Hello,

We make drives and motors for machine tools and sell them through dealers, to small machine builders and to workshops that repair machines. We need a three-phase AC servo motor for the feed axis of a CNC machine, with a holding brake and an absolute encoder built in. We expect to sell 3000 a year.

It must give 9 kW at 3000 rpm on our 400 V drives, 59 N m lasting at standstill, and 208 N m for a second or two. A pulley may pull across the shaft's tip with 2450 N, and now and then 980 N acts along the shaft. Under the full side load the bearings should last 20,000 hours at full speed.

It bolts to machines that already exist. The face is 204 mm square, with a 130 h7 pilot 4 mm high and four 15.5 mm holes on a 165 mm square. The shaft is plain, 42 h6, and stands out 85 mm. Our power cable has a four-pin MIL-DTL-5015 plug, shell size 24. Behind the face there are 420 mm. Keep the motor under 55 kg, and let a crane lift it.

Some axes are vertical. With the power off the motor must hold 43 N m, and the held shaft may rock by half a degree at most. The machine has 24 V for the brake. The drive must know the position at switch-on without a reference run, to 20 bits a turn or better.

The air is up to 40 °C, and coolant flies about: IP67, except where the shaft comes out, which must resist oil splash. Dealers must be able to change the encoder without drawing the shaft.

This is a middle-priced product, so cost counts, but a stopped machine costs our customers more. Our trade is machining and winding. We can pay for small moulds and press tools, but not for a large pressure die, and a few fitters share one guided press.

Regards

# The design

## What the machine asks of the shaft

At 9 kW and 3000 rpm the torque is 9000 / 314 = 28.7 N m. Standstill, at 59 N m, therefore sizes the magnetic circuit, and 208 N m sizes the joints.

The side load acts 106.5 mm ahead of the front bearing's middle, and the bearings stand 272 mm apart. The front one carries 2450 × 378.5 / 272 = 3.41 kN, the rear one 0.96 kN. The shaft's bending stress is highest at the front circlip groove, 42.5 mm across: 2450 N × 94 mm / 7536 mm³ = 31 MPa, before the notch's effect. A factor of 4 for the groove, on this and on the 14 MPa of shear at 208 N m, gives 156 MPa together; C45 bears about 250 MPa in rotating bending. The 980 N along the shaft meets 172 mm² of groove side, or four M5 cover screws that clamp with 12 kN, and both hold it.

## Fitting the torque into 420 mm

| Choice | Taken | Alternative | Why it loses |
|---|---|---|---|
| Core | 124 mm bore, 112 mm long | 100 mm bore | Torque goes with D²L: 172 mm of core, and 440 mm behind the face |
| Winding | one coil per tooth, ends 17 mm high | distributed, ends typically 45 mm | adds 56 mm, to 436 mm |
| Stator | star of teeth inside a yoke ring | one-piece lamination | finished coils of 5.6 mm wire can't pass a 3 mm slot mouth |
| Brake | spring-applied friction disc | permanent-magnet brake | releases only within a band of coil current |
| Encoder | own bearings, body on a tether | code disc straight on the motor shaft | the track wanders with the rear bearing's clearance, and a dealer would have to centre glass |

The motor ends 380 mm behind its face.

## Torque across a 1 mm gap

The banded rotor is 122 mm across. At 22 kPa of shear the gap gives 2 × 22,000 × π/4 × 0.124² × 0.112 = 59.5 N m. Twelve slots and ten poles need 250 Hz at full speed, so the sheet is 0.35 mm thick. Each coil has 15.5 turns of 5.6 × 0.9 mm wire, and four in series make a phase. At about 1.85 N m an ampere, standstill takes 32 A, or 6.3 A/mm².

Magnets stand in four rows, each turned 1.5° from the last against cogging. Moulded strips set pitch and stagger.

The torque leaves by two fits and a flange:

- Rotor core on shaft: 0.05 mm of interference gives about 83 MPa, and 83 × π × 50² × 120 / 2 × 0.12 = 4.7 kN m.
- Yoke in frame: 0.26 mm when cold. Aluminium outgrows steel by 11 × 10⁻⁶ × 190 × 80 = 0.17 mm at 100 °C, which leaves 0.09 mm and holds about 1000 N m; the worst tolerances leave 0.05 mm, and about half that torque. A pin in a keyway clocks the yoke as it drops in.
- Four M8 bracket screws at 107.5 mm radius: 15 N m on each clamps with about 9.4 kN, and friction of 0.15 holds 600 N m.

## Bearings in warm aluminium

The front bearing, a 6309, is fixed between a shoulder and the cover. With C = 55 kN its life is (55 / 3.41)³ × 10⁶ / (60 × 3000) = 23,300 h. The rear 6207 slides against a wave spring, because housing and shaft grow apart by about 11 × 10⁻⁶ × 272 × 70 = 0.2 mm. Bare aluminium would let go of a 100 mm ring by some 0.08 mm at 100 °C, so both bearings sit in pressed steel liners. The front liner is pressed in by 0.10 mm; heat takes 11 × 10⁻⁶ × 105 × 80 = 0.09 mm of that and tolerances up to 0.02 mm, so it can come loose. Before release its interference must grow to 0.13 mm, and its bore must be turned about 0.015 mm wider, since it then closes further. Their seals don't rub, which keeps heat from the encoder.

## Holding a vertical axis

Six springs of about 300 N press the armature on a lined disc: 1800 N × 0.3 × 2 faces × 55 mm = 59 N m. The hub's key then carries 59 / 0.021 = 2.8 kN on 16 × 3 mm, or 59 MPa.

To release, the inner pole alone, 20.7 cm² at 1.6 T, pulls 2.1 kN. The gap is what the spacers leave: 18.9 − 9.7 (armature) − 8.9 (lined disc) = 0.3 mm. All of these are ground or faced, to keep it within 0.1 mm.

Spline play of 0.15 mm at 32 mm radius and spacer play of 0.15 mm at 69 mm let the shaft rock 0.27 + 0.12 = 0.4° at nominal sizes.

The brake lies between the bearings. Behind the rear bearing it would be easier to reach, but its dust would lie next to the encoder.

## An encoder that a dealer can change

The spindle is drawn into the shaft's socket by one M5 screw, and a pin lets it seat one way only. A 0.4 mm steel ring tethers the body: stiff in torsion, soft to end float and run-out, and without the play of a sliding coupling. Spindle and screw are austenitic stainless, so that they don't lead the brake's stray field to the magnetic turn counter.

## Materials and processes at 3000 a year

| Pieces | Material | Process | What it asks of the shape |
|---|---|---|---|
| Front bracket, front cover, rear housing, connector block | A356 | gravity die cast, machined | draft; 1.5 mm of stock on seats; webs that feed the brake's pads |
| Frame | 6063-T6 | extruded, bored, milled | constant section; the top grooves are milled, as they stop before the block |
| Encoder cover | A380 | small pressure die | 3 mm walls |
| Rear plate, encoder body | 6061-T6 | turned, milled | seats in few chuckings |
| Laminations, 320 of each kind | M270-35A | stamped | inner corners of 0.5 mm radius or more |
| Coils | copper | wound on edge | 10 mm inner bend |
| Links and bars | copper | laser cut | flat |
| Insulators, ring carrier, coil cup, magnet strips | PBT-GF30 | moulded | even walls, draft |
| Slot liners, covers | PET laminate | cut, folded hot | straight folds |
| Shaft, rotor core, hub, bearing liners | C45 | turned; shaft ground, hub hobbed | round seats |
| Brake yoke; armature and plate | S235 | turned; laser cut and ground | flat faces |
| Brake disc | 430 stainless | laser cut, broached, ground | a through spline |
| Gaskets; caps | NBR; LDPE | die cut; moulded | flat; no undercuts |

Bearings, seal, magnets, brake coil, read head, code disc, receptacles and fasteners are bought.

## Leads and sealing

Three 6 mm² leads run from the connection ring through a window in the frame into the connector block. Their slack lets the receptacle stand 20 mm above the block for soldering. Earth has its own screw. The brake has a receptacle on the rear housing, and the encoder one on its cover. The thermistor's lead is sealed where it passes the rear plate, which keeps brake dust out. O-rings close the housing joints, gaskets the receptacles, and a lip seal the shaft.

## Assembly with one press

1. Coils slide onto the tooth star from outside. The yoke drops into the frame, heated to 180 °C; both go over the coils while warm, and the winding is impregnated.
2. The brake is built and measured alone, then screwed into the rear housing.
3. The rotor goes into the front bracket. The body comes down over it on the guided press, while a mandrel in the shaft keeps the magnets off the bore.
4. Rear plate and encoder follow, and the pole angle is stored before the cover closes.

To change the encoder, a dealer removes the cover, two plugs, the central screw and two tether screws, and stores the angle again.

## Check against the brief

| Target | Verdict |
|---|---|
| 9 kW, 3000 rpm, 40 °C air | To be tested; about 500 W of loss and a frame under 100 °C are estimates |
| 59 N m at standstill | To be tested; about 34 A with warm magnets |
| 208 N m peak | To be tested; needs about 130 A from the drive |
| 20,000 h under side load | Met for rolling fatigue: 23,300 h, or about 21,000 h if the rotor's weight adds to the pull; full thrust all the time isn't covered, and the grease's life is to be tested |
| Face, pilot, holes, shaft, power plug | Met as given |
| 420 mm behind the face | Met: 380 mm |
| 55 kg, crane | Mass met: 50 kg declared, pieces as drawn about 44 kg. Crane not met yet: two M8 eyebolt threads, but in the face, so a sling must take over before it is bolted on. Before release the frame needs load-tested eyebolt threads too, so that the crane holds the motor, level or upright, until its flange screws are tight |
| Hold 43 N m, release on 24 V | Met by calculation: 59 N m; release to be tested |
| Rock 0.5° | Not shown: 0.4° when new, if the hub's key fits without play, but the ±0.2 mm allowed on the armature's notches can add 0.17°; notches, spacers and spline need closer limits |
| 20 bits, no reference run | Met: 22 bits; turns are counted on the drive's battery |
| IP67 but for the shaft; oil splash at the shaft | To be tested |
| Encoder change | Met; the angle must be stored again |
| No large pressure die | Met: the only pressure die is for the encoder cover, a piece 130 mm across |
| Middle price | Not costed; pieces, tools and labour are still to be priced |

Weak spots that stay open: air at the encoder board may reach 90 °C, which the heat run must confirm, and its plugs are good for 105 °C. New linings mean parting the motor, so their wear in emergency stops is to be worked out. The brake holds less than the motor's peak torque, so it can't stop a motor that drives against it. Whenever the brake is to hold, the drive's safe torque off must therefore cut the current once the disc has gripped. How long that takes depends on the surge suppressor at the brake's relay, so one must be prescribed; the longest delay with it is to be measured, and the drive set to it, before release for vertical axes. The model still lacks both this suppressor and the frame's eyebolt threads.

design.py (build123d, millimetres) builds the pieces and their assembly, and ends with product, the parts list, where each made piece names the folder of its shop programs. Its other words: bodies: what moves as one, the first standing still; joins: how the copies of a body hold; joints: a tree, each at 0 in the pose drawn; after: joints that move first; stops: copies that meet at the end of a range; springs: their two ends; cables: drawn only; order: each copy with the way it comes from, and how far; show: about six seconds of the product at work; stands: false if it is held, hung or bolted down; mounted: what a wall, door or bench holds; part_of: the larger machine; in_place: wound, tied or threaded where it sits; carries: the load of its use; yearly: how many are made in a year; spec: the ratings, loads, sizes and flows of such a product; drives: what moves each axis; tools: tool points with their payload; tolerances: datums, sizes and fits that matter, by piece. Part 1 of 3:

FILE: design.py
"""Flange-mounted AC servo motor, 9 kW, 400 V, with a spring-applied holding brake and an absolute encoder.

Pieces on the motor's axis are built along z, which points to the rear; y is up. Sizes that end in _Z are
stations behind the flange's face."""
import math

from build123d import *


# Shop
STOCK, DIE_STOCK = 1.5, 0.6  # machining stock on gravity and on pressure die castings
EDGE_BREAK = 0.4  # on the castings' cut edges that a hand meets
DRAFT = 1.5
SLOPE = math.tan(math.radians(DRAFT))
PLAY, SPIGOT_PLAY = 0.04, 0.08  # of a close seat, and of a housing's spigot in its bore
GRIP, LINER_GRIP = 0.05, 0.1  # interference of rings and rotor core, and of the liners, which stay tight to 110 C
LINER_CLOSES = 0.05  # a liner's bore shrinks by so much as it is pressed in
SEAT_GRIP = 0.01  # interference of a journal in its bearing
CORD, CORD_CHAMFER, CORD_LIFT = 2, 2.8, 0.8  # an O-ring lies at each spigot's root, in the bore's chamfer
GASKET, GASKET_FITTED = 1, 0.8
PITCH = {3: 0.5, 4: 0.7, 5: 0.8, 6: 1, 8: 1.25}  # ISO 261 coarse
CLEAR = {3: 3.4, 4: 4.5, 5: 5.5, 6: 6.6, 8: 9}  # ISO 273 medium
CAP_HEAD = {3: (5.5, 2.5), 4: (7, 3), 5: (8.5, 4), 6: (10, 5), 8: (13, 6)}  # ISO 4762: head and key
LOCK_WASHER = {3: (5.6, 1), 4: (7, 1.2), 6: (9.9, 1.6), 8: (12.7, 2)}  # DIN 7980: outside and thickness
SPRING_PIN = {3: (0.6, 0.6), 4: (0.8, 0.75)}  # ISO 8752: wall and chamfer

# Front bracket
FLANGE, FLANGE_T, FLANGE_CORNER_D, FLANGE_CORNER_R = 204, 20, 267, 8
AXIS_HEIGHT = FLANGE / 2
PILOT_D, PILOT_H, PILOT_CHAMFER = 130, 4, 0.8  # h7; it centres the motor on the machine
MOUNT_PITCH, MOUNT_D = 165, 15.5
EYEBOLT_HOLES, EYEBOLT_SINK_D = [(92, -57.5), (-92, 57.5)], 9.4  # two M8 eyebolts go in from the front, to lift the motor
BRACKET_SCREW_R, BRACKET_SCREW_ANGLE, NOTCH_W, NOTCH_DEPTH = 107.5, 30, 22, 11
RECESS_D, RECESS_Z = 126, 4.8
SPIGOT_D, SPIGOT_H, SPIGOT_BORE = 188, 8, 178
HUB_D, HUB_Z, HUB_BORE = 120, 37, 90
WEB_T, WEB_STEP_R, WEB_STEP_Z = 9, 68, 13
RIBS, RIB_T, RIB_Z, BOSS_D, BOSS_Z = 8, 6, 21, 13, 23

# Front cover and oil seal
COVER_D, COVER_FACE_Z, COVER_BACK_Z = 124, -3, 4.5
COVER_SCREW_R, COVER_SEAT_Z, COVER_NOTCH_W, COVER_NOTCH_FLARE = 57, 1.5, 13, 22
POCKET_R, POCKET_RIB, POCKET_DEPTH, POCKET_DRAFT, POCKET_CORNER = (39.5, 57.5), 4.5, 3, 25, 2.5
POCKET_FOOT, POCKET_LEAN = 17, 35  # where a pocket's slanting side begins, and its angle
POCKET_FLOOR_R, POCKET_RIM_R = 0.8, 0.8
SEAL_OD, SEAL_W, SEAL_Z = 68, 8, -2
COVER_LIP_D, COVER_LIP_T, COVER_NOSE_BORE = 62, 1.5, 90

# Bearings to ISO 15 (bore, outside, width) and their steel liners
FRONT_BEARING, FRONT_BEARING_Z, FRONT_LINER_D, FRONT_LINER_L = (45, 100, 25), 9, 105, 28
REAR_BEARING, REAR_BEARING_Z, REAR_LINER_D, REAR_LINER_L = (35, 72, 17), 285, 80, 21
REAR_FLOAT = 0.02  # the rear bearing slides in its liner, against the wave spring
SPINDLE_BEARING = (12, 24, 6)
FRONT_SHOULDER_Z = FRONT_BEARING_Z + FRONT_BEARING[2]
REAR_CLIP_Z = REAR_BEARING_Z + REAR_BEARING[2]
WAVE_OD, WAVE_ID, WAVE_T, WAVE_H = 71.5, 62, 0.8, 3  # 6 high when free
CIRCLIP = {12: (11.5, 1, 3.3, 2.1), 35: (33, 1.5, 5.6, 3.9), 42: (39.5, 1.75, 6.5, 4.5), 45: (42.5, 1.75, 6.7, 4.7)}  # DIN 471: groove, thickness, lug, width
CIRCLIP_ROOM = 0.1

# Frame
BODY, LAND, STEP_R, EDGE_R = 202, 130, 22, 3
FRAME_L = 151
GROOVE_FIRST, GROOVE_PITCH, GROOVE_W, GROOVE_DEPTHS, GROOVE_R = 14.3, 9.3, 6.5, (1.5, 3, 5.5, 8), 0.5
GROOVE_END_Z = (109, 109, 135, 135)  # on top the grooves stop short of the connector block and its feet
SIDE_GROOVE_AT, SIDE_GROOVE_W, SIDE_GROOVE_DEPTH = 39, 12, 5
TIE_AT = (90, 55)  # one of the four screws that tie the rear housing to the frame
FRAME_TAP_FRONT, FRAME_TAP_REAR = 18, 23
BLOCK_SEAT, BLOCK_SEAT_W, BLOCK_SEAT_STOCK = BODY / 2, 96, 0.5  # the top is milled flat under the connector block
FOOT_HOLES = [(x, z) for x in (-41.5, 41.5) for z in (142.5, 165.5)]  # across, and behind the flange's face
FOOT_TAP = 11.2
WINDOW_W, WINDOW_L, WINDOW_Z, WINDOW_R, WINDOW_DEPTH = 36, 12, 156, 5.5, 9

# Rear housing; lengths from its front face
REAR_Z = FLANGE_T + FRAME_L
COLLAR_L, COLLAR_DRAFT, LEDGE_RISE = 33, 1, 4
TONGUE_W, TONGUE_L, TONGUE_D = 86, 44, 190
DRUM_D, DRUM_L, DRUM_BORE, DRUM_FLOOR = 171, 111, 160, 106
ROOM_D, ROOM_L, ROOM_CONE = 182, 27, 12  # the wide room round the connection ring and the brake's leads
TAIL_D, TAIL_ROOT, REAR_L = 130, 121, 141
TAIL_CORE_R, TAIL_CORE_END, FEED_WEB_W = (48.5, 58), 122, 20  # a ring is cored out of the tail, but for three webs
REAR_SPIGOT_H, PAD_W, PAD_R, REGISTER = 8, 18, 59, 3
TAIL_BORE, PLATE_SPIGOT_D, PLATE_SPIGOT_H, PLATE_SOCKET = 64, 96, 7, 7.3
BRAKE_SOCKET_AT, SOCKET_SEAT, SOCKET_SEAT_W = (51, 14), 101.5, 28
SENSOR_WAY_R, SENSOR_WAY_ANGLE, SENSOR_WAY_D, SEALANT_L = 44, 120, 5, 8  # the sensor plug passes; then it is sealed against the brake's dust

# Stator: 12 slots. The teeth hang together at the bore, take their coils from outside, and go into the yoke
STATOR_D, STATOR_BORE = 190, 124
SHRINK = 0.26  # the frame goes on at 180 C; at 100 C it still grips by 0.09, which holds 1000 N m
CORE_Z, CORE_L, SHEET = 44, 112, 0.35  # at 3000 rpm the field turns at 250 Hz; the iron loses about 250 W, and the frame stays under 100 C
LAMINATIONS = round(CORE_L / SHEET)
TEETH, TOOTH_W, TOOTH_END, YOKE_BORE, STATOR_TURN = 12, 19, 87, 171, 7
TOOTH_STEP = 360 / TEETH
NOTCH_PLAY = 0.1  # of a tooth's end in the yoke, which goes on warm; the resin fills it
CORE_PIN, CORE_PIN_Z, CORE_PIN_TOOTH, KEYWAY_DEPTH, KEYWAY_PLAY = (4, 8), 140, 3, 2, 0.2  # a pin in the frame rides in the yoke's keyway, and clocks it as it drops in
SLOT_FLOOR, SLOT_MOUTH, BRIDGE, PUNCH_R = 64.3, 3, 0.8, 0.5
LINER_T, LINER_LEG, LINER_R, LINER_PROUD = 0.35, 20.8, 0.5, 3  # liners and covers stand proud of the core at both ends, and lap the insulators
LINER_L = CORE_L + 2 * LINER_PROUD
WIRE_W, WIRE_T, TURNS = 5.6, 0.9, 15.5  # enamelled flat wire, wound on edge; 62 turns a phase give about 1.85 N m an ampere
WIRE_PITCH = 1.15  # in a bend the outer edge stretches 22 %, and the inner one thickens to 1.12 with its enamel
COIL_FROM, COIL_PLAY, COIL_PAST = 64.6, 0.5, 1.5  # the straights run on past the core, and a half circle joins them
COIL_TO = COIL_FROM + TURNS * WIRE_PITCH + WIRE_T
COIL_HALF = TOOTH_W / 2 + COIL_PLAY
SADDLE_H, SADDLE_END, SADDLE_WALL, CHEEK_FROM = COIL_PAST + COIL_HALF, 84, 1.5, 62.8
COIL_END = SADDLE_H + WIRE_W
INNER_TAIL, OUTER_TAIL = (COIL_FROM + WIRE_T / 2, -COIL_HALF - WIRE_W / 2), (COIL_TO - WIRE_T / 2, COIL_HALF + WIRE_W / 2)
TAIL_L = 28  # of a coil's two ends, beyond the core

# Connection ring: neighbouring coils are linked in pairs, and two opposite pairs in series make a phase of the star. It is potted in its carrier
CARRIER_Z, CARRIER_R, CARRIER_H, CARRIER_T, CARRIER_WALL = CORE_Z + CORE_L + COIL_END, (60.5, 90.2), 14, 2, 1.5
CARRIER_RIB, CARRIER_LEAN, CARRIER_ROOT_R, POTTING_H = (70, 71.4), 0.13, CARRIER_WALL / 2, 13.5
BAR_R, BAR_T, LINK_R, EYE = (74.5, 80), 1.2, (63.2, 69.2), 1.8  # each tail passes an eye, which is crimped hot
SEPARATOR_R, SEPARATOR_T = (71.5, 82), 1  # it overhangs the bars on both sides
PHASE_TEETH, SERIES_TEETH, STAR_TEETH = (0, 3, 4), (5, 7, 8), (6, 9, 10)  # the coils at which the bars begin
LEAD_D, LEAD_BEND, LUG_W, LUG_HOLE, LUG_R, LUG_STEP = 3.8, 12, 6.4, 3.2, 84.7, 6.5  # a lead of 6 mm2 is brazed into each lug
BAR_Z = [CARRIER_Z + CARRIER_T + k * (BAR_T + SEPARATOR_T) for k in range(4)]
THERMISTOR_D, THERMISTOR_L, THERMISTOR_TOOTH, THERMISTOR_R = 3, 12, 6, 78
SENSOR_LEAD_D, SENSOR_EXIT_R, SENSOR_EXIT_ANGLE = 1.8, 84.5, 175  # the thermistor's lead rises through the ring to a socket on the potting

# Rotor: 10 poles, in four rows that are staggered against cogging
POLES, MAGNET_ROWS, MAGNET_T, MAGNET_ARC, MAGNET_GAP, SKEW = 10, 4, 6, 32, 0.2, 1.5
ROTOR_CORE_D, BAND_T, RING_BORE, RING_T = 109, 0.5, 100, 5
MAGNET_D, ROW_L = ROTOR_CORE_D + 2 * MAGNET_T, CORE_L / MAGNET_ROWS
STRIP_W, STRIP_T, PEG_D, PEG_HOLE, PEG_DEPTH = 3.5, 2.4, 2.9, 3, 3  # a stepped strip between two poles places their magnets; two pegs place the strip
ROTOR_Z, ROTOR_L = CORE_Z - RING_T, CORE_L + 2 * RING_T

# Shaft
SHAFT_D, SHAFT_OUT, CENTRE_D = 42, 85, 6  # h6, plain, for a clamping coupling
SHAFT_COLLAR_D, ROTOR_SEAT_D, SHAFT_NECK_D, HUB_SEAT_D = 56, 50, 48, 42
STUB_Z, STUB_D, SHAFT_END_Z = 311, 22, 323
NOSE_D, NOSE_L, NOSE_PLAY, NOSE_TAP, REAR_CENTRE_D = 12, 10, 0.02, 12.5, 14.5  # the socket for the encoder's spindle; its mouth is the rear centre
NOSE_PIN, NOSE_PIN_AT, NOSE_PIN_IN, NOSE_SLOT = (3, 6), 5, 1.5, (3.2, 8, 1.8)  # a pin on one side lets the spindle seat one way only
KEY_W, KEY_H, KEY_L, KEY_SHAFT, KEY_HUB = 12, 8, 28, 5, 3.3  # DIN 6885 A

# Brake
BRAKE_D, BRAKE_SEAT_Z, MAGNET_BODY_L, MAGNET_BODY_BORE = 150, 270, 44, 50
POLE_Z = BRAKE_SEAT_Z - MAGNET_BODY_L
COIL_GROOVE_R, COIL_GROOVE_DEPTH, LEAD_SLOT_W, LEAD_SLOT_DEPTH, LEAD_SLOT_ANGLE = (38, 56), 34, 8, 20, 45
CUP_WALL, CUP_L, CUP_LEAN, CUP_PLAY = 1.4, 33, 0.35, 0.1
CUP_ROOT_R = CUP_WALL / 2
BRAKE_WIRE, BRAKE_WIRE_PITCH, BRAKE_LAYERS, BRAKE_TURNS, BRAKE_COIL_R = 0.6, 0.68, 21, 43, 39.9  # 900 turns, 16 ohms; hot and at 21.6 V it pulls in across 0.5
BRAKE_COIL_L = (BRAKE_TURNS - 0.5) * BRAKE_WIRE_PITCH + BRAKE_WIRE
BRAKE_COIL_OUT = BRAKE_COIL_R + (BRAKE_LAYERS - 1) * BRAKE_WIRE_PITCH + BRAKE_WIRE
CUP_Z = POLE_Z + COIL_GROOVE_DEPTH - CUP_L
BRAKE_COIL_Z = CUP_Z + CUP_L - CUP_WALL - BRAKE_COIL_L
AIR_GAP, ARMATURE_T, ARMATURE_BORE, BRAKE_PLATE_T, BRAKE_PLATE_BORE = 0.3, 9.7, 56, 7.7, 76
DISC_D, DISC_T, LINING_BORE, LINING_T, GLUE_LINE = 124, 3.8, 96, 2.5, 0.05  # spacers, armature and disc are ground and the linings faced: with two glue lines they set the gap within 0.1
BRAKE_BOLT_R, SPACER_ANGLE, BRAKE_MOUNT_ANGLE = 68, 90, 30
SPACER_R, SPACER_D, SPACER_PLAY, SCALLOP_W, SPACER_TAP = 69, 12, 0.15, 12, 10
BRAKE_CBORE_D, BRAKE_CBORE_DEPTH, BRAKE_TAP = 11, 19, 12
SPRINGS, SPRING_R, SPRING_D, SPRING_WIRE, SPRING_COILS, SPRING_POCKET_D = 6, 65.5, 14, 2.5, 7, 15
SPRING_FITTED, SPRING_FREE = 30, 38  # 300 N each; at the linings' least friction, 0.3 when hot, the brake holds 59 N m
ARMATURE_Z = POLE_Z - AIR_GAP - ARMATURE_T
DISC_Z = ARMATURE_Z - LINING_T - GLUE_LINE - DISC_T
SPACER_Z = DISC_Z - GLUE_LINE - LINING_T
SPACER_L = POLE_Z - SPACER_Z
SPLINE_M, SPLINE_TEETH, SPLINE_PLAY, BRAKE_HUB_Z, BRAKE_HUB_L = 2, 32, 0.15, 182, 32  # with the spacers' play, the braked shaft rocks 0.4 degrees
KEY_Z = BRAKE_HUB_Z + BRAKE_HUB_L / 2

# Rear plate and encoder. The spindle is screwed fast to the shaft and carries the body, which a thin ring tethers to the plate
PLATE_Z, PLATE_T, PLATE_BORE, PLATE_RELIEF_D, PLATE_RELIEF, PLATE_NOSE = REAR_Z + REAR_L, 10, 26, 56, 8, 3
PLATE_SCREW_R, PLATE_TAP, PLATE_RECESS_D, PLATE_RECESS = 58.5, 12, 72, 6
TETHER_Z, TETHER_T, TETHER_R, TETHER_LUG_W = PLATE_Z + PLATE_T + PLATE_NOSE, 0.4, (32.5, 35), 7  # stiff in torsion, it gives to end float and run-out, and keeps the housing's heat from the body
TETHER_INNER, TETHER_OUTER = [(0, 22), (0, -22)], [(40, 0), (-42, 0)]  # its holes on the body and on the plate; it fits the plate one way only
SPINDLE_Z = SHAFT_END_Z - NOSE_L
ENCODER_Z, ENCODER_L, ENCODER_D, ENCODER_BOSS_D, ENCODER_BOSS_L = TETHER_Z + TETHER_T, 28, 66, 54, 11
ENCODER_THROAT, ENCODER_SHOULDER, ENCODER_ROOM_D, ENCODER_TAP = 21, 3, 50, 8
SPINDLE_BEARING_Z = ENCODER_Z + ENCODER_SHOULDER
SPINDLE_SHOULDER_Z = SPINDLE_BEARING_Z + 2 * SPINDLE_BEARING[2]
SPINDLE_SHOULDER_D, SPINDLE_TABLE_D, SPINDLE_TABLE_T = 15, 30, 3
CODE_DISC_Z, CODE_DISC_D, CODE_DISC_BORE, CODE_DISC_T = SPINDLE_SHOULDER_Z + 1 + SPINDLE_TABLE_T, 44, 16, 1
COUNT_MAGNET_D, COUNT_MAGNET_T, COUNT_SENSOR_R = 22, 2, 10
HEAD_Z, HEAD_ANGLE, HEAD_R, HEAD_W, HEAD_T, HEAD_OPTIC = CODE_DISC_Z + CODE_DISC_T + 1.5, 240, (15, 32), 20, 2.5, (7, 5)  # the read head lies in a notch of the body's rim, 1.5 over the disc
HEAD_HOLES, HEAD_PLAY = [(28.5, 6.8), (28.5, -6.8)], 0.2
BOARD_Z, BOARD_T, BOARD_BORE, BOARD_SCREW_R, BOARD_SCREW_ANGLE, BOARD_HOLE = ENCODER_Z + ENCODER_L, 1.6, 11, 29, 60, 3.2
BOARD_HEADER, RING_HEADER, PLUG_OUT = (1, 5.4, 4, 3), (2.5, 7, 5.5, 4.5), 2  # pitch, depth, height and ends; on the board Molex Pico-Clasp, side entry
HEADER_R, HEAD_HEADER_ANGLE, SIGNAL_PINS, HEAD_PINS, SENSOR_PINS = 28, 215, 6, 7, 2
HOOD_Z, HOOD_L, HOOD_D, HOOD_WALL, HOOD_EDGE_R = PLATE_Z + PLATE_T, 58, 101, 3, 7
HOOD_RIM_D, HOOD_RIM_T, HOOD_LUG_W, HOOD_SOCKET_AT, HOOD_SEAT = 106, 7, 13, 37, 53.5

# Connector block; y runs forward from the receptacle
POWER_Z, FOOT_Z = 133, 137
BLOCK_W, BLOCK_H, BLOCK_FRONT, BLOCK_EDGE_R, BLOCK_DRAFT = 50, 38, 23, 3, 1
BLOCK_BACK, FOOT_FRONT = POWER_Z - REAR_Z, POWER_Z - FOOT_Z
FOOT_W, FOOT_T, FOOT_BLEND = 95, 8, 7
WELL_D, DUCT_W, DUCT_FRONT, DUCT_BACK, DUCT_H, CORE_DRAFT = 37, 40, 18, -33, 26, 2  # the leads' slack lies in the duct
EARTH_AT, EARTH_TURN, EARTH_TAP, SOCKET_TAP, SMALL_SOCKET_TAP = (-7, -27), 10, 7.5, 7.5, 5.5
EARTH_SEAT, EARTH_SEAT_W, EARTH_SEAT_L = DUCT_H + 1, 10, 14  # a milled patch, left bare
DUCT_MIDDLE, DUCT_R = (DUCT_FRONT + DUCT_BACK) / 2, 5
GASKET_LAND, GASKET_ROOM = 3, 0.5  # it lies in a recess; round it the block stands on bare metal, which sets the squeeze and carries the earth
BLOCK_Y = BLOCK_SEAT + GASKET_FITTED

# Receptacles to MIL-DTL-5015: flange, its thickness, hole pitch, hole, shell, its height, rear shell, its length
POWER_SOCKET = (44.5, 3.2, 34.9, 3.7, 38.1, 22, 35, 9)  # shell size 24
SMALL_SOCKET = (25.4, 2.5, 18.3, 3.2, 15.9, 12, 14, 6)  # the flange of shell size 10 on a shorter shell, which leaves the plug's nut 9.6 above the screws
POWER_PIN_PITCH, SMALL_PIN_R, SOLDER_CUP, SOCKET_WAY_D = 12, 4, 6, 15
LARGE_CAP, SMALL_CAP = (46.5, 41, 17), (23.5, 18.7, 11)  # brim, skirt, height
CAP_T, CAP_BAND, CAP_GRIP, CAP_LEAN = 1.3, 3, 0.3, 0.25


def polar(r, angle):
    return r * math.cos(math.radians(angle)), r * math.sin(math.radians(angle))


def turned_by(point, angle):
    c, s = polar(1, angle)
    return (point[0] * c - point[1] * s, point[0] * s + point[1] * c, *point[2:])


def circle_of(r, count, first=0):
    return [polar(r, first + k * 360 / count) for k in range(count)]


def square_of(pitch):
    return [(x * pitch / 2, y * pitch / 2) for x, y in ((1, 1), (-1, 1), (-1, -1), (1, -1))]


def chamfered(*corners):
    """An outline of corners; a third number breaks that corner by so much."""
    points = []
    for k, (r, z, *size) in enumerate(corners):
        for a, b, *_ in (corners[k - 1], corners[(k + 1) % len(corners)]) if size else ():
            share = size[0] / math.hypot(a - r, b - z)
            points.append((r + (a - r) * share, z + (b - z) * share))
        if not size:
            points.append((r, z))
    return points


def outline(corners, plane=Plane.XY):
    """A sketch through corners; a third number rounds that corner."""
    with BuildSketch(plane) as sketch:
        Polygon(*[corner[:2] for corner in corners], align=None)
        for x, y, *radius in corners:
            if radius:
                fillet(sketch.vertices().sort_by_distance((x, y, 0))[0], radius[0])
    return sketch.sketch


def section(corners):
    """Half a section (r, z), to be revolved about z."""
    return outline(corners, Plane.XZ)


def annulus(outside, bore, z=0):
    with BuildSketch(Plane.XY.offset(z)) as sketch:
        Circle(outside / 2)
        Circle(bore / 2, mode=Mode.SUBTRACT)
    return sketch.sketch


def tap_drill_depth(d, depth):
    return depth + 1.6 * PITCH[d]


def tapped_hole(d, depth):
    """A blind thread that runs from z = 0 down, with the drill's run-out and point under it."""
    core, floor = (d - PITCH[d]) / 2, tap_drill_depth(d, depth)
    with BuildPart() as hole:
        revolve(section([(0, 0), (d / 2, 0), (d / 2, -depth), (core, -depth), (core, -floor), (0, -floor - core * math.tan(math.radians(20)))]), Axis.Z)
    return hole.part


def drilled_hole(d, depth):
    """A blind hole that runs from z = 0 down, with the drill's point under it."""
    with BuildPart() as hole:
        revolve(section([(0, 1), (d / 2, 1), (d / 2, -depth), (0, -depth - d / 2 * math.tan(math.radians(31)))]), Axis.Z)
    return hole.part


def from_front(z):
    """A face that looks forward, with x and y swapped as seen from there."""
    return Plane((0, 0, z), x_dir=(0, 1, 0), z_dir=(0, 0, -1))


def swapped(points):
    return [(y, x) for x, y in points]


def from_above(y):
    """A face that looks up; its y runs forward."""
    return Plane((0, y, 0), x_dir=(1, 0, 0), z_dir=(0, 1, 0))


def from_outside(r, angle, z):
    """A face that looks out from the axis; its x runs round it, and its y to the rear."""
    return Plane((*polar(r, angle), z), x_dir=(*polar(1, angle + 90), 0), z_dir=(*polar(1, angle), 0))


def face_at(part, z):
    """The largest face across the axis at this station."""
    return part.faces().filter_by(Plane.XY).filter_by_position(Axis.Z, z - 0.01, z + 0.01).sort_by(SortBy.AREA)[-1]


def rims_at(part, *stations):
    return [edge for z in stations for edge in face_at(part, z).outer_wire().edges()]


def body_corners(across, rise=0):
    """The square with stepped corners that frame and housings share; rise lifts the right ledge."""
    half, land = across / 2, LAND / 2
    quarter = [(half, land, EDGE_R), (land, land, STEP_R), (land, half, EDGE_R)]
    corners = [turned_by(corner, 90 * k) for k in range(4) for corner in quarter]
    return [(x, y + rise * (k in (4, 5)), r) for k, (x, y, r) in enumerate(corners)]


BRACKET_SCREWS = circle_of(BRACKET_SCREW_R, 4, BRACKET_SCREW_ANGLE)
COVER_SCREWS = circle_of(COVER_SCREW_R, 4, 45)
TIE_SCREWS = [turned_by(TIE_AT, 90 * k) for k in range(4)]
SPACERS = circle_of(SPACER_R, 3, SPACER_ANGLE)
BRAKE_SCREWS = circle_of(BRAKE_BOLT_R, 3, BRAKE_MOUNT_ANGLE)
SPRING_POCKETS = circle_of(SPRING_R, SPRINGS)
PLATE_SCREWS = circle_of(PLATE_SCREW_R, 4)
HOOD_SCREWS = circle_of(PLATE_SCREW_R, 4, 45)
HEAD_SCREWS = [turned_by(hole, HEAD_ANGLE) for hole in HEAD_HOLES]
BOARD_SCREWS = circle_of(BOARD_SCREW_R, 3, BOARD_SCREW_ANGLE)
SENSOR_WAY = polar(SENSOR_WAY_R, SENSOR_WAY_ANGLE)
TOOTH_ANGLES = [STATOR_TURN + k * TOOTH_STEP for k in range(TEETH)]
CORE_PIN_ANGLE, CORE_PIN_R = TOOTH_ANGLES[CORE_PIN_TOOTH], STATOR_D / 2 - KEYWAY_DEPTH + 0.3
BLOCK_HOLES = [(x, POWER_Z - z) for x, z in FOOT_HOLES]
COVER_TAP = 14.5
CLEAR_OF_CORNERS = FLANGE_CORNER_D / 2 + 5


# ---------------------------------------------------------------- Housings

BRACKET_SECTION = chamfered(
    (RECESS_D / 2, -PILOT_H, 0.3), (PILOT_D / 2, -PILOT_H, PILOT_CHAMFER), (PILOT_D / 2, 0), (CLEAR_OF_CORNERS, 0), (CLEAR_OF_CORNERS, FLANGE_T),
    ((SPIGOT_D - SPIGOT_PLAY) / 2, FLANGE_T), ((SPIGOT_D - SPIGOT_PLAY) / 2, FLANGE_T + SPIGOT_H, 0.8), (WEB_STEP_R, FLANGE_T + SPIGOT_H), (WEB_STEP_R, HUB_Z + 1),
    (HUB_BORE / 2, HUB_Z + 1), (HUB_BORE / 2, FRONT_SHOULDER_Z), (FRONT_LINER_D / 2, FRONT_SHOULDER_Z), (FRONT_LINER_D / 2, RECESS_Z, 0.5), (RECESS_D / 2, RECESS_Z))


def front_bracket_casting():
    back, nose, spigot = FLANGE_T + STOCK, -PILOT_H - STOCK, FLANGE_T + SPIGOT_H + STOCK
    with BuildPart() as casting:
        with BuildSketch(Plane.XY.offset(-STOCK)) as plate:
            Rectangle(FLANGE + 2 * STOCK * SLOPE, FLANGE + 2 * STOCK * SLOPE)
            Circle(FLANGE_CORNER_D / 2, mode=Mode.INTERSECT)
            fillet(plate.vertices(), FLANGE_CORNER_R)
        extrude(amount=back + STOCK, taper=DRAFT)
        pilot, rim = PILOT_D / 2 + STOCK, SPIGOT_D / 2 + STOCK
        revolve(section([(0, nose), (pilot, nose), (pilot + 0.4, -STOCK, 1.5), (pilot + 5, -STOCK), (rim + 2.5, back), (rim + 0.4, back, 1.5), (rim, spigot), (0, spigot)]), Axis.Z)
        revolve(section([(0, WEB_STEP_Z), (WEB_STEP_R, WEB_STEP_Z, 4), (WEB_STEP_R + 6, WEB_T, 4), (SPIGOT_BORE / 2 - 1, WEB_T, 4), (SPIGOT_BORE / 2, spigot), (0, spigot)]), Axis.Z, mode=Mode.SUBTRACT)  # the room for the coil ends
        revolve(section([(0, WEB_T), (HUB_D / 2 + 6, WEB_T), (HUB_D / 2 + 6, WEB_STEP_Z), (HUB_D / 2 + 1, WEB_STEP_Z, 3), (HUB_D / 2, HUB_Z, 2), (0, HUB_Z)]), Axis.Z)
        with BuildSketch(Plane.XY.offset(WEB_T - 1)):
            with PolarLocations((HUB_D + SPIGOT_BORE) / 4, RIBS):
                Rectangle((SPIGOT_BORE - HUB_D) / 2 + 4, RIB_T)
        extrude(amount=RIB_Z - WEB_T + 1, taper=3)
        with BuildSketch(Plane.XY.offset(WEB_T)):
            with Locations(*COVER_SCREWS):
                Circle(BOSS_D / 2)
        extrude(amount=BOSS_Z - WEB_T, taper=3)
        recess, seat, throat = RECESS_D / 2 - STOCK, FRONT_LINER_D / 2 - STOCK, HUB_BORE / 2 - STOCK
        revolve(section([(0, nose), (recess, nose), (recess - 0.5, RECESS_Z - STOCK, 2), (seat, RECESS_Z - STOCK, 2), (seat - 1, FRONT_SHOULDER_Z - STOCK, 2),
                         (throat, FRONT_SHOULDER_Z - STOCK), (throat - 0.3, HUB_Z), (0, HUB_Z)]), Axis.Z, mode=Mode.SUBTRACT)
    return casting.part


def make_front_bracket():
    with BuildPart() as bracket:
        add(front_bracket_casting())
        revolve(section(BRACKET_SECTION), Axis.Z, mode=Mode.INTERSECT)
        with BuildSketch():
            for k, (x, y) in enumerate(BRACKET_SCREWS):
                with Locations(Pos(x, y) * Rot(Z=90 * k) * Pos(NOTCH_W / 2, 0)):
                    SlotCenterToCenter(NOTCH_W, NOTCH_W)
        extrude(amount=NOTCH_DEPTH, mode=Mode.SUBTRACT)
        chamfer(rims_at(bracket.part, 0, FLANGE_T), EDGE_BREAK)
        with Locations(from_front(0), Plane.XY.offset(FLANGE_T)), Locations(*square_of(MOUNT_PITCH)):
            CounterSinkHole(MOUNT_D / 2, MOUNT_D / 2 + EDGE_BREAK, counter_sink_angle=90)
        with Locations(*BRACKET_SCREWS):
            Hole(CLEAR[8] / 2)
        with Locations(from_front(0)), Locations(*swapped(EYEBOLT_HOLES)):
            CounterSinkHole(8 / 2, EYEBOLT_SINK_D / 2, counter_sink_angle=90)
        with Locations(from_front(RECESS_Z)), Locations(*swapped(COVER_SCREWS)):
            add(tapped_hole(5, COVER_TAP), mode=Mode.SUBTRACT)
    return bracket.part


COVER_NOSE_D = FRONT_BEARING[1] - PLAY
COVER_LIP_Z = SEAL_Z + SEAL_W
COVER_SECTION = chamfered(
    (SEAL_OD / 2, COVER_FACE_Z, 0.9), (COVER_D, COVER_FACE_Z), (COVER_D, COVER_BACK_Z), (COVER_NOSE_D / 2, COVER_BACK_Z), (COVER_NOSE_D / 2, FRONT_BEARING_Z, 0.5),
    (COVER_NOSE_BORE / 2, FRONT_BEARING_Z), (COVER_NOSE_BORE / 2, COVER_LIP_Z + COVER_LIP_T), (COVER_LIP_D / 2, COVER_LIP_Z + COVER_LIP_T), (COVER_LIP_D / 2, COVER_LIP_Z), (SEAL_OD / 2, COVER_LIP_Z))


def cover_pockets():
    inner, outer = POCKET_R
    foot = (POCKET_FOOT, math.sqrt(inner**2 - POCKET_FOOT**2))
    side = [(foot[0] + run * math.tan(math.radians(POCKET_LEAN)), foot[1] + run) for run in (-5, 30)]
    with BuildSketch() as one:
        Circle(outer)
        Circle(inner, mode=Mode.SUBTRACT)
        Polygon((POCKET_RIB / 2, side[0][1]), *side, (POCKET_RIB / 2, side[1][1]), align=None, mode=Mode.INTERSECT)
        fillet(one.vertices(), POCKET_CORNER)
    with BuildSketch(Plane.XY.offset(COVER_FACE_Z)) as pockets:
        with PolarLocations(0, 4):
            add(one.sketch)
            add(one.sketch.mirror(Plane.YZ))
    return pockets.sketch


def front_cover_casting():
    back, nose = COVER_BACK_Z + STOCK, FRONT_BEARING_Z + STOCK
    seat, throat, spigot = SEAL_OD / 2 - STOCK, COVER_LIP_D / 2 - STOCK, COVER_NOSE_D / 2 + STOCK
    with BuildPart() as casting:
        revolve(section([(seat + 0.4, COVER_FACE_Z), (COVER_D / 2 - 0.3, COVER_FACE_Z, 0.6), (COVER_D / 2, back), (spigot + 0.3, back, 2), (spigot, nose), (throat - 0.3, nose),
                         (throat, COVER_LIP_Z - STOCK), (seat - 0.2, COVER_LIP_Z - STOCK, 1.2)]), Axis.Z)
        extrude(cover_pockets(), amount=POCKET_DEPTH, taper=POCKET_DRAFT, mode=Mode.SUBTRACT)
        fillet(casting.edges().filter_by_position(Axis.Z, COVER_FACE_Z + POCKET_DEPTH - 0.01, COVER_FACE_Z + POCKET_DEPTH + 0.01), POCKET_FLOOR_R)
        fillet([edge for edge in casting.edges().group_by(Axis.Z)[0] if not edge.is_closed], POCKET_RIM_R)
        with BuildSketch(Plane.XY.offset(COVER_FACE_Z)):
            apex = COVER_SCREW_R - COVER_NOTCH_W / 2 / math.sin(math.radians(COVER_NOTCH_FLARE))
            run, half = polar(2 * COVER_NOTCH_W + 5, COVER_NOTCH_FLARE)
            with PolarLocations(0, 4, 45):
                add(outline([(apex, 0, COVER_NOTCH_W / 2), (apex + run, -half), (apex + run, half)]))
        extrude(amount=COVER_SEAT_Z - COVER_FACE_Z, taper=8, mode=Mode.SUBTRACT)
        floors = casting.edges().filter_by_position(Axis.Z, COVER_SEAT_Z - 0.01, COVER_SEAT_Z + 0.01)
        fillet([edge for edge in floors if COVER_NOSE_D / 2 < math.hypot(*tuple(edge @ 0.5)[:2]) < COVER_D / 2 - 1], 1.5)
    return casting.part


def make_front_cover():
    with BuildPart() as cover:
        add(front_cover_casting())
        revolve(section(COVER_SECTION), Axis.Z, mode=Mode.INTERSECT)
        with Locations(*COVER_SCREWS):
            Hole(CLEAR[5] / 2)
    return cover.part


CORE_SEAT_D, FRAME_MOUTH = STATOR_D - SHRINK, STATOR_D + PLAY  # the mouth leads the core in, and takes the rear housing's spigot
CORE_SHOULDER, CORE_SEAT_END = CORE_Z - FLANGE_T, CORE_Z - FLANGE_T + CORE_L + 1
FRAME_SECTION = chamfered((SPIGOT_D / 2, 0, CORD_CHAMFER), (CLEAR_OF_CORNERS, 0), (CLEAR_OF_CORNERS, FRAME_L), (FRAME_MOUTH / 2, FRAME_L, CORD_CHAMFER), (FRAME_MOUTH / 2, CORE_SEAT_END + 2),
                          (CORE_SEAT_D / 2, CORE_SEAT_END), (CORE_SEAT_D / 2, CORE_SHOULDER), (SPIGOT_D / 2, CORE_SHOULDER))
GROOVES = [(side * (GROOVE_FIRST + k * GROOVE_PITCH), depth, end - FLANGE_T) for side in (1, -1) for k, (depth, end) in enumerate(zip(GROOVE_DEPTHS, GROOVE_END_Z))]


def frame_profile(seat_stock=0):
    """The extruded section, with the lower grooves and with stock in its bore."""
    with BuildSketch() as profile:
        add(outline(body_corners(BODY)))
        for x, depth, _ in GROOVES:
            with Locations((x, -BODY / 2)):
                RectangleRounded(GROOVE_W, 2 * depth, GROOVE_R, mode=Mode.SUBTRACT)
        with GridLocations(BODY, 2 * SIDE_GROOVE_AT, 2, 2):
            RectangleRounded(2 * SIDE_GROOVE_DEPTH, SIDE_GROOVE_W, 2, mode=Mode.SUBTRACT)
        lips = [v for v in profile.vertices() if abs(max(abs(v.X), abs(v.Y)) - BODY / 2) < 0.01 and min(abs(v.X), abs(v.Y)) < LAND / 2 - 2 * EDGE_R]
        fillet(lips, GROOVE_R)
        if seat_stock:
            with Locations((0, BLOCK_SEAT)):
                Rectangle(BLOCK_SEAT_W, 2 * seat_stock)
        Circle(SPIGOT_D / 2 - 1, mode=Mode.SUBTRACT)
    return profile.sketch


def top_groove(x, depth, length):
    """Open at the frame's front face, and round at its other end."""
    with BuildPart() as groove:
        with BuildSketch(from_above(BLOCK_SEAT)):
            with Locations((x, GROOVE_W - length / 2)):
                SlotOverall(length + 2 * GROOVE_W, GROOVE_W, rotation=90)
        extrude(amount=-depth)
        fillet(groove.edges().group_by(Axis.Y)[0], GROOVE_R)
    return groove.part


def make_frame():
    with BuildPart() as frame:
        extrude(frame_profile(), amount=FRAME_L)
        revolve(section(FRAME_SECTION), Axis.Z, mode=Mode.INTERSECT)
        add([top_groove(*groove) for groove in GROOVES], mode=Mode.SUBTRACT)
        with BuildSketch(from_above(BLOCK_SEAT)):
            with Locations((0, FLANGE_T - WINDOW_Z)):
                RectangleRounded(WINDOW_W, WINDOW_L, WINDOW_R)
        extrude(amount=-WINDOW_DEPTH, mode=Mode.SUBTRACT)
        with Locations(from_above(BLOCK_SEAT)), Locations(*[(x, FLANGE_T - z) for x, z in FOOT_HOLES]):
            add(tapped_hole(6, FOOT_TAP), mode=Mode.SUBTRACT)
        with Locations(from_outside(BODY / 2, CORE_PIN_ANGLE, CORE_PIN_Z - FLANGE_T)):
            Hole(CORE_PIN[0] / 2, WINDOW_DEPTH)
        with Locations(from_front(0)), Locations(*swapped(BRACKET_SCREWS)):
            add(tapped_hole(8, FRAME_TAP_FRONT), mode=Mode.SUBTRACT)
        with Locations(Plane.XY.offset(FRAME_L)), Locations(*TIE_SCREWS):
            add(tapped_hole(8, FRAME_TAP_REAR), mode=Mode.SUBTRACT)
    return frame.part


BRAKE_SEAT = BRAKE_SEAT_Z - REAR_Z
REAR_LINER_Z = PLATE_Z - PLATE_SOCKET - REAR_LINER_L
REGISTER_D, REAR_SPIGOT_R = BRAKE_D, (FRAME_MOUTH - SPIGOT_PLAY) / 2
REAR_SECTION = chamfered(
    (REGISTER_D / 2, -REAR_SPIGOT_H), (REAR_SPIGOT_R, -REAR_SPIGOT_H, 0.6), (REAR_SPIGOT_R, 0), (CLEAR_OF_CORNERS, 0), (CLEAR_OF_CORNERS, REAR_L),
    (PLATE_SPIGOT_D / 2, REAR_L, CORD_CHAMFER), (PLATE_SPIGOT_D / 2, REAR_L - PLATE_SOCKET), (REAR_LINER_D / 2, REAR_L - PLATE_SOCKET, 0.5),
    (REAR_LINER_D / 2, REAR_LINER_Z - REAR_Z), (TAIL_BORE / 2, REAR_LINER_Z - REAR_Z), (TAIL_BORE / 2, BRAKE_SEAT), (REGISTER_D / 2, BRAKE_SEAT))
SOCKET_WAY_DEPTH = 38


def rear_housing_casting():
    end, nose, spigot = REAR_L + STOCK, -REAR_SPIGOT_H - STOCK, STATOR_D / 2 + STOCK
    base = Plane.XY.offset(-STOCK)
    with BuildPart() as casting:
        extrude(outline(body_corners(BODY, LEDGE_RISE), base), amount=COLLAR_L + STOCK, taper=COLLAR_DRAFT)
        with BuildSketch(base) as tongues:  # the collar runs on between the heads of the four tie screws
            Rectangle(BODY, TONGUE_W)
            Rectangle(TONGUE_W, BODY)
            Circle(TONGUE_D / 2)
            fillet(tongues.vertices(), EDGE_R)
        extrude(amount=TONGUE_L + STOCK, taper=COLLAR_DRAFT)
        with BuildSketch(base):
            with Locations((BRAKE_SOCKET_AT[0], SOCKET_SEAT + STOCK)):
                RectangleRounded(SOCKET_SEAT_W - 1, 10, 1, align=(Align.CENTER, Align.MAX))
        extrude(amount=SOCKET_SEAT_W + STOCK, taper=COLLAR_DRAFT)
        drum = DRUM_D / 2
        revolve(section([(0, nose), (spigot, nose), (spigot + 0.3, -STOCK, 1.5), (spigot + 2.5, -STOCK), (drum + 5, 0), (drum + 5, TONGUE_L), (drum, TONGUE_L, 4), (drum - (DRUM_L - TONGUE_L) * SLOPE, DRUM_L, 6),
                         (TAIL_D / 2 + 0.6, TAIL_ROOT, 4), (TAIL_D / 2, end), (0, end)]), Axis.Z)
        room, bore, throat, seat, mouth = ROOM_D / 2, DRUM_BORE / 2, TAIL_BORE / 2 - STOCK, REAR_LINER_D / 2 - STOCK, PLATE_SPIGOT_D / 2 - STOCK
        floor, shoulder = REAR_LINER_Z - REAR_Z + STOCK, REAR_L - PLATE_SOCKET + STOCK
        revolve(section([(0, nose), (room + 1, nose), (room, ROOM_L, 6), (bore, ROOM_L + ROOM_CONE, 6), (bore - 1.4, DRUM_FLOOR, 3),
                         (TAIL_CORE_R[1], DRUM_FLOOR), (TAIL_CORE_R[1] - 1, TAIL_CORE_END, 3), (TAIL_CORE_R[0] + 1, TAIL_CORE_END, 3), (TAIL_CORE_R[0], DRUM_FLOOR), (throat - 0.4, DRUM_FLOOR),
                         (throat, floor), (seat - 0.8, floor, 2), (seat, shoulder), (mouth - 0.3, shoulder, 2), (mouth, end), (0, end)]), Axis.Z, mode=Mode.SUBTRACT)
        with BuildSketch(from_front(DRUM_FLOOR + 1)):  # three pads carry the brake
            with PolarLocations((PAD_R + bore + 2) / 2, 3, 90 - BRAKE_MOUNT_ANGLE):
                RectangleRounded(bore + 2 - PAD_R, PAD_W, 3)
        extrude(amount=DRUM_FLOOR + 1 - BRAKE_SEAT + REGISTER, taper=3)
        with BuildSketch(from_front(TAIL_CORE_END + 1)):  # behind each pad a web crosses the cored ring, and feeds it from the tail's risers
            with PolarLocations(sum(TAIL_CORE_R) / 2, 3, 90 - BRAKE_MOUNT_ANGLE):
                Rectangle(TAIL_CORE_R[1] - TAIL_CORE_R[0] + 7, FEED_WEB_W)
        extrude(amount=TAIL_CORE_END + 1 - DRUM_FLOOR, taper=3)
    return casting.part


def collar_face(wider=0):
    """The outline of the collar's front face, inside its chamfer."""
    with BuildSketch() as sketch:
        add(outline(body_corners(BODY, LEDGE_RISE)))
        offset(amount=wider - EDGE_BREAK)
    return sketch.sketch


def collar_chamfer():
    """What the chamfer takes off the collar; it runs out through the receptacle's seat."""
    with BuildPart() as waste:
        Cylinder(CLEAR_OF_CORNERS, EDGE_R, align=(Align.CENTER, Align.CENTER, Align.MIN))
        extrude(Pos(0, 0, EDGE_R) * collar_face(EDGE_R), amount=EDGE_R, dir=(0, 0, -1), taper=45, mode=Mode.SUBTRACT)
    return waste.part


def make_rear_housing():
    x, z = BRAKE_SOCKET_AT
    with BuildPart() as housing:
        add(rear_housing_casting())
        revolve(section(REAR_SECTION), Axis.Z, mode=Mode.INTERSECT)
        split(bisect_by=from_above(SOCKET_SEAT), keep=Keep.BOTTOM)
        add(collar_chamfer(), mode=Mode.SUBTRACT)
        chamfer(rims_at(housing.part, REAR_L), EDGE_BREAK)
        with Locations(*TIE_SCREWS):
            Hole(CLEAR[8] / 2)
        with Locations(SENSOR_WAY):
            Hole(SENSOR_WAY_D / 2)
        with Locations(from_front(BRAKE_SEAT)), Locations(*swapped(BRAKE_SCREWS)):
            add(tapped_hole(6, BRAKE_TAP), mode=Mode.SUBTRACT)
        with Locations(Plane.XY.offset(REAR_L)), Locations(*PLATE_SCREWS):
            add(tapped_hole(5, PLATE_TAP), mode=Mode.SUBTRACT)
        with Locations(from_above(SOCKET_SEAT)), Locations((x, -z)):
            Cylinder(SOCKET_WAY_D / 2, 2 * SOCKET_WAY_DEPTH, mode=Mode.SUBTRACT)
            with Locations(*square_of(SMALL_SOCKET[2])):
                add(tapped_hole(3, SMALL_SOCKET_TAP), mode=Mode.SUBTRACT)
    return housing.part


def liner_section(outside, bore, length):
    inner, outer = (bore + LINER_CLOSES) / 2, (outside + LINER_GRIP) / 2
    return chamfered((inner, 0, 0.3), (outer, 0, 0.6), (outer, length, 0.6), (inner, length, 0.3))


FRONT_LINER_SECTION = liner_section(FRONT_LINER_D, FRONT_BEARING[1], FRONT_LINER_L)
REAR_LINER_SECTION = liner_section(REAR_LINER_D, REAR_BEARING[1] + REAR_FLOAT, REAR_LINER_L)


def make_front_liner():
    with BuildPart() as liner:
        revolve(section(FRONT_LINER_SECTION), Axis.Z)
    return liner.part


def make_rear_liner():
    with BuildPart() as liner:
        revolve(section(REAR_LINER_SECTION), Axis.Z)
    return liner.part


PLATE_SPIGOT_R, PLATE_REAR = (PLATE_SPIGOT_D - SPIGOT_PLAY) / 2, PLATE_T + PLATE_NOSE
PLATE_SECTION = chamfered(
    (PLATE_RELIEF_D / 2, -PLATE_SPIGOT_H, 0.5), (PLATE_SPIGOT_R, -PLATE_SPIGOT_H, 0.6), (PLATE_SPIGOT_R, 0), (TAIL_D / 2, 0, 0.5), (TAIL_D / 2, PLATE_T, 0.5), (PLATE_SPIGOT_R, PLATE_T),
    (PLATE_SPIGOT_R, PLATE_REAR, 0.6), (PLATE_RECESS_D / 2, PLATE_REAR, 0.6), (PLATE_RECESS_D / 2, PLATE_REAR - PLATE_RECESS), (PLATE_BORE / 2, PLATE_REAR - PLATE_RECESS, 0.5),
    (PLATE_BORE / 2, PLATE_RELIEF - PLATE_SPIGOT_H), (PLATE_RELIEF_D / 2, PLATE_RELIEF - PLATE_SPIGOT_H))


def make_rear_plate():
    with BuildPart() as plate:
        revolve(section(PLATE_SECTION), Axis.Z)
        with Locations(*PLATE_SCREWS):
            Hole(CLEAR[5] / 2)
        with Locations(*HOOD_SCREWS):
            Hole(5 / 2)
        with Locations(SENSOR_WAY):
            Hole(SENSOR_WAY_D / 2)
        with Locations(Plane.XY.offset(PLATE_REAR)), Locations(*TETHER_OUTER):
            add(tapped_hole(3, ENCODER_TAP), mode=Mode.SUBTRACT)
    return plate.part


def make_sealant():
    with BuildPart() as sealant:
        extrude(annulus(SENSOR_WAY_D - PLAY, SENSOR_LEAD_D + PLAY), amount=SEALANT_L)
    return sealant.part


HOOD_SEAT_DEPTH = PLATE_NOSE + 2
HOOD_SECTION = chamfered((PLATE_SPIGOT_D / 2, 0, CORD_CHAMFER), (TAIL_D, 0), (TAIL_D, HOOD_L + 1), (0, HOOD_L + 1), (0, HOOD_SEAT_DEPTH), (PLATE_SPIGOT_D / 2, HOOD_SEAT_DEPTH))


def encoder_cover_casting():
    base, outer, lean = Plane.XY.offset(-DIE_STOCK), HOOD_D / 2, HOOD_L * SLOPE
    with BuildPart() as casting:
        revolve(section([(0, -DIE_STOCK), (outer + 1.5, -DIE_STOCK), (outer + 1.5, HOOD_RIM_T), (outer - HOOD_RIM_T * SLOPE, HOOD_RIM_T, 1), (outer - lean, HOOD_L, HOOD_EDGE_R), (0, HOOD_L)]), Axis.Z)
        with BuildSketch(base) as rim:
            Circle(HOOD_RIM_D / 2)
            for angle in (45, 135):
                SlotCenterToCenter(2 * PLATE_SCREW_R, HOOD_LUG_W, rotation=angle)
            fillet([v for v in rim.vertices() if abs(math.hypot(v.X, v.Y) - HOOD_RIM_D / 2) < 0.01 and min(abs(v.X), abs(v.Y)) > 1], EDGE_R)
        extrude(amount=HOOD_RIM_T + DIE_STOCK, taper=2)
        with BuildSketch(base):
            with Locations((0, HOOD_SEAT + DIE_STOCK + 0.6)):
                RectangleRounded(SOCKET_SEAT_W, 14, 2, align=(Align.CENTER, Align.MAX))
        extrude(amount=HOOD_SOCKET_AT + SOCKET_SEAT_W / 2 + DIE_STOCK, taper=0.8)
        inner = outer - HOOD_WALL
        revolve(section([(0, -DIE_STOCK), (inner, -DIE_STOCK), (inner - lean, HOOD_L - HOOD_WALL, HOOD_EDGE_R - HOOD_WALL), (0, HOOD_L - HOOD_WALL)]), Axis.Z, mode=Mode.SUBTRACT)
    return casting.part


def make_encoder_cover():
    with BuildPart() as cover:
        add(encoder_cover_casting())
        revolve(section(HOOD_SECTION), Axis.Z, mode=Mode.INTERSECT)
        split(bisect_by=from_above(HOOD_SEAT), keep=Keep.BOTTOM)
        with Locations(*HOOD_SCREWS):
            Hole(CLEAR[5] / 2)
        with Locations(from_above(HOOD_SEAT)), Locations((0, -HOOD_SOCKET_AT)):
            Cylinder(SOCKET_WAY_D / 2, 2 * SOCKET_WAY_D, mode=Mode.SUBTRACT)
            with Locations(*square_of(SMALL_SOCKET[2])):  # blind, so that no water passes the gasket by
                add(tapped_hole(3, SMALL_SOCKET_TAP), mode=Mode.SUBTRACT)
    return cover.part


BLOCK_BASE = -GASKET_FITTED - STOCK


def duct_outline(wider=0, z=0):
    with BuildSketch(Plane.XY.offset(z)) as sketch:
        with Locations((0, DUCT_MIDDLE)):
            RectangleRounded(DUCT_W + 2 * wider, DUCT_FRONT - DUCT_BACK + 2 * wider, DUCT_R + wider)
    return sketch.sketch


def block_duct():
    """The room under the block, from the receptacle's well to the frame's window."""
    with BuildPart() as duct:
        extrude(duct_outline(z=BLOCK_BASE), amount=DUCT_H - BLOCK_BASE, taper=CORE_DRAFT)
        fillet(duct.edges().group_by(Axis.Z)[-1], 1.5)
    return duct.part

def connector_block_casting():
    base, top = Plane.XY.offset(BLOCK_BASE), BLOCK_H + STOCK
    with BuildPart() as casting:
        with BuildSketch(base):
            with Locations((0, (BLOCK_FRONT + BLOCK_BACK) / 2)):
                RectangleRounded(BLOCK_W + 1, BLOCK_FRONT - BLOCK_BACK + 1, BLOCK_EDGE_R)
        extrude(amount=top - BLOCK_BASE, taper=BLOCK_DRAFT)
        with BuildSketch(base):
            with Locations((0, (FOOT_FRONT + BLOCK_BACK) / 2)):
                RectangleRounded(FOOT_W, FOOT_FRONT - BLOCK_BACK, EDGE_R)
        extrude(amount=FOOT_T + FOOT_BLEND - BLOCK_BASE, taper=BLOCK_DRAFT)
        for side in (1, -1):  # each foot sweeps up into the wall
            wall = side * (BLOCK_W / 2 + 0.4)
            sweep_out = [(wall, FOOT_T, FOOT_BLEND - 0.5), (side * FOOT_W, FOOT_T), (side * FOOT_W, top), (wall, top)]
            extrude(section(sweep_out), amount=FOOT_W, both=True, mode=Mode.SUBTRACT)
        add(block_duct(), mode=Mode.SUBTRACT)
        revolve(section([(0, DUCT_H - 2), (WELL_D / 2 - 0.5, DUCT_H - 2), (WELL_D / 2, top), (0, top)]), Axis.Z, mode=Mode.SUBTRACT)
    return casting.part


def make_connector_block():
    with BuildPart() as block:
        add(connector_block_casting())
        split(bisect_by=Plane.XY.offset(-GASKET_FITTED), keep=Keep.TOP)
        extrude(duct_outline(GASKET_LAND + GASKET_ROOM), amount=-STOCK, mode=Mode.SUBTRACT)
        split(bisect_by=Plane.XY.offset(BLOCK_H), keep=Keep.BOTTOM)
        chamfer(rims_at(block.part, BLOCK_H), EDGE_BREAK)
        with Locations(*BLOCK_HOLES):
            Hole(CLEAR[6] / 2)
        with Locations(Plane.XY.offset(BLOCK_H)), Locations(*square_of(POWER_SOCKET[2])):
            add(tapped_hole(3, SOCKET_TAP), mode=Mode.SUBTRACT)
        with BuildSketch(Plane.XY.offset(EARTH_SEAT)):
            with Locations(Pos(*EARTH_AT) * Rot(Z=EARTH_TURN) * Pos(EARTH_SEAT_L / 2, 0)):
                SlotCenterToCenter(EARTH_SEAT_L, EARTH_SEAT_W)
        extrude(amount=-EARTH_SEAT_W / 2, mode=Mode.SUBTRACT)
        with Locations(from_front(EARTH_SEAT)), Locations(*swapped([EARTH_AT])):
            add(tapped_hole(4, EARTH_TAP), mode=Mode.SUBTRACT)
    return block.part


def make_block_gasket():
    with BuildPart() as gasket:
        with BuildSketch():
            add(duct_outline(GASKET_LAND))
            add(duct_outline(), mode=Mode.SUBTRACT)
        extrude(amount=GASKET)
    return gasket.part


def socket_flange(socket, bore=0):
    flange, _, pitch, hole, *_ = socket
    with BuildSketch() as sketch:
        RectangleRounded(flange, flange, EDGE_R)
        with Locations(*square_of(pitch)):
            Circle(hole / 2, mode=Mode.SUBTRACT)
        if bore:
            Circle(bore / 2, mode=Mode.SUBTRACT)
    return sketch.sketch


def make_power_gasket():
    with BuildPart() as gasket:
        extrude(socket_flange(POWER_SOCKET, WELL_D - 1), amount=GASKET)
    return gasket.part


def make_small_gasket():
    with BuildPart() as gasket:
        extrude(socket_flange(SMALL_SOCKET, SOCKET_WAY_D), amount=GASKET)
    return gasket.part


def cap_section(cap, socket):
    """z = 0 lies on the shell's rim. A short band grips the shell; below it the skirt flares."""
    (brim, skirt, height), bore = cap, (socket[4] - CAP_GRIP) / 2
    return [(0, 0), (0, CAP_T), (brim / 2 - 0.2, CAP_T), (brim / 2, 0), (skirt / 2, 0), (skirt / 2 - CAP_LEAN, CAP_T - height), (bore + CAP_LEAN, CAP_T - height), (bore, -CAP_BAND), (bore, 0)]


def make_large_cap():
    with BuildPart() as cap:
        revolve(section(cap_section(LARGE_CAP, POWER_SOCKET)), Axis.Z)
    return cap.part


def make_small_cap():
    with BuildPart() as cap:
        revolve(section(cap_section(SMALL_CAP, SMALL_SOCKET)), Axis.Z)
    return cap.part


# ---------------------------------------------------------------- Stator; in a tooth's pieces x runs out along the tooth

HALF_STEP, SADDLE_R = TOOTH_STEP / 2, (TOOTH_W - COIL_PLAY) / 2
TOOTH_ROOT = (SLOT_FLOOR - TOOTH_W / 2 * math.sin(math.radians(HALF_STEP))) / math.cos(math.radians(HALF_STEP))
TOOTH_CORNERS = [turned_by(corner, k * TOOTH_STEP) for k in range(TEETH) for corner in
                 ((TOOTH_ROOT, -TOOTH_W / 2, PUNCH_R), (TOOTH_END, -TOOTH_W / 2, PUNCH_R + 0.3), (TOOTH_END, TOOTH_W / 2, PUNCH_R + 0.3), (TOOTH_ROOT, TOOTH_W / 2, PUNCH_R))]


def make_tooth_lamination():
    with BuildPart() as lamination:
        with BuildSketch():
            add(outline(TOOTH_CORNERS))
            Circle(STATOR_BORE / 2, mode=Mode.SUBTRACT)
            with PolarLocations(SLOT_FLOOR - BRIDGE - SLOT_MOUTH / 2, TEETH, HALF_STEP):
                RectangleRounded(SLOT_MOUTH, SLOT_MOUTH, PUNCH_R, mode=Mode.SUBTRACT)
        extrude(amount=SHEET)
    return lamination.part


def make_yoke_lamination():
    with BuildPart() as lamination:
        with BuildSketch():
            add(annulus(STATOR_D, YOKE_BORE))
            with PolarLocations(TOOTH_END - 3, TEETH):
                RectangleRounded(6, TOOTH_W + NOTCH_PLAY, PUNCH_R, mode=Mode.SUBTRACT)
            with PolarLocations(STATOR_D / 2, 1, CORE_PIN_TOOTH * TOOTH_STEP):
                RectangleRounded(2 * KEYWAY_DEPTH, CORE_PIN[0] + KEYWAY_PLAY, PUNCH_R, mode=Mode.SUBTRACT)
        extrude(amount=SHEET)
    return lamination.part


def insulator_hollow():
    with BuildPart() as hollow:
        with BuildSketch():
            with Locations(((COIL_FROM + SADDLE_END - SADDLE_WALL) / 2, 0)):
                Rectangle(SADDLE_END - SADDLE_WALL - COIL_FROM, TOOTH_W - 2 * SADDLE_WALL)
        extrude(amount=SADDLE_H - SADDLE_WALL, taper=1)
        fillet(hollow.edges().group_by(Axis.Z)[-1].filter_by(Axis.X), SADDLE_R - SADDLE_WALL)
    return hollow.part


def make_tooth_insulator():
    """A half-round saddle under the coil's end, and a cheek on the side of the bore; both stand between the liners."""
    with BuildPart() as insulator:
        with BuildSketch():
            with Locations(((CHEEK_FROM + 1 + SADDLE_END) / 2, 0)):
                Rectangle(SADDLE_END - CHEEK_FROM - 1, TOOTH_W)
        extrude(amount=SADDLE_H, taper=1)
        fillet(insulator.edges().group_by(Axis.Z)[-1].filter_by(Axis.X), SADDLE_R)
        with BuildSketch():
            with Locations(((CHEEK_FROM + COIL_FROM) / 2, 0)):
                Rectangle(COIL_FROM - CHEEK_FROM, TOOTH_W)
        extrude(amount=COIL_END, taper=1)
        fillet(insulator.edges().group_by(Axis.Z)[-1].filter_by(Axis.X), 5)
        add(insulator_hollow(), mode=Mode.SUBTRACT)
    return insulator.part


SLOT_COVER_EDGE = COIL_HALF + WIRE_W + COIL_PLAY
SLOT_COVER_BACK, SLOT_COVER_HALF = turned_by((COIL_TO + LINER_T, -SLOT_COVER_EDGE), HALF_STEP)
LINER_FOLD = (turned_by((TOOTH_ROOT, -TOOTH_W / 2), HALF_STEP)[1], LINER_LEG, 90 - HALF_STEP)  # half the back, a leg, the fold's angle
SLOT_COVER_FOLD = (SLOT_COVER_HALF, WIRE_W + COIL_PLAY + 0.1, HALF_STEP)
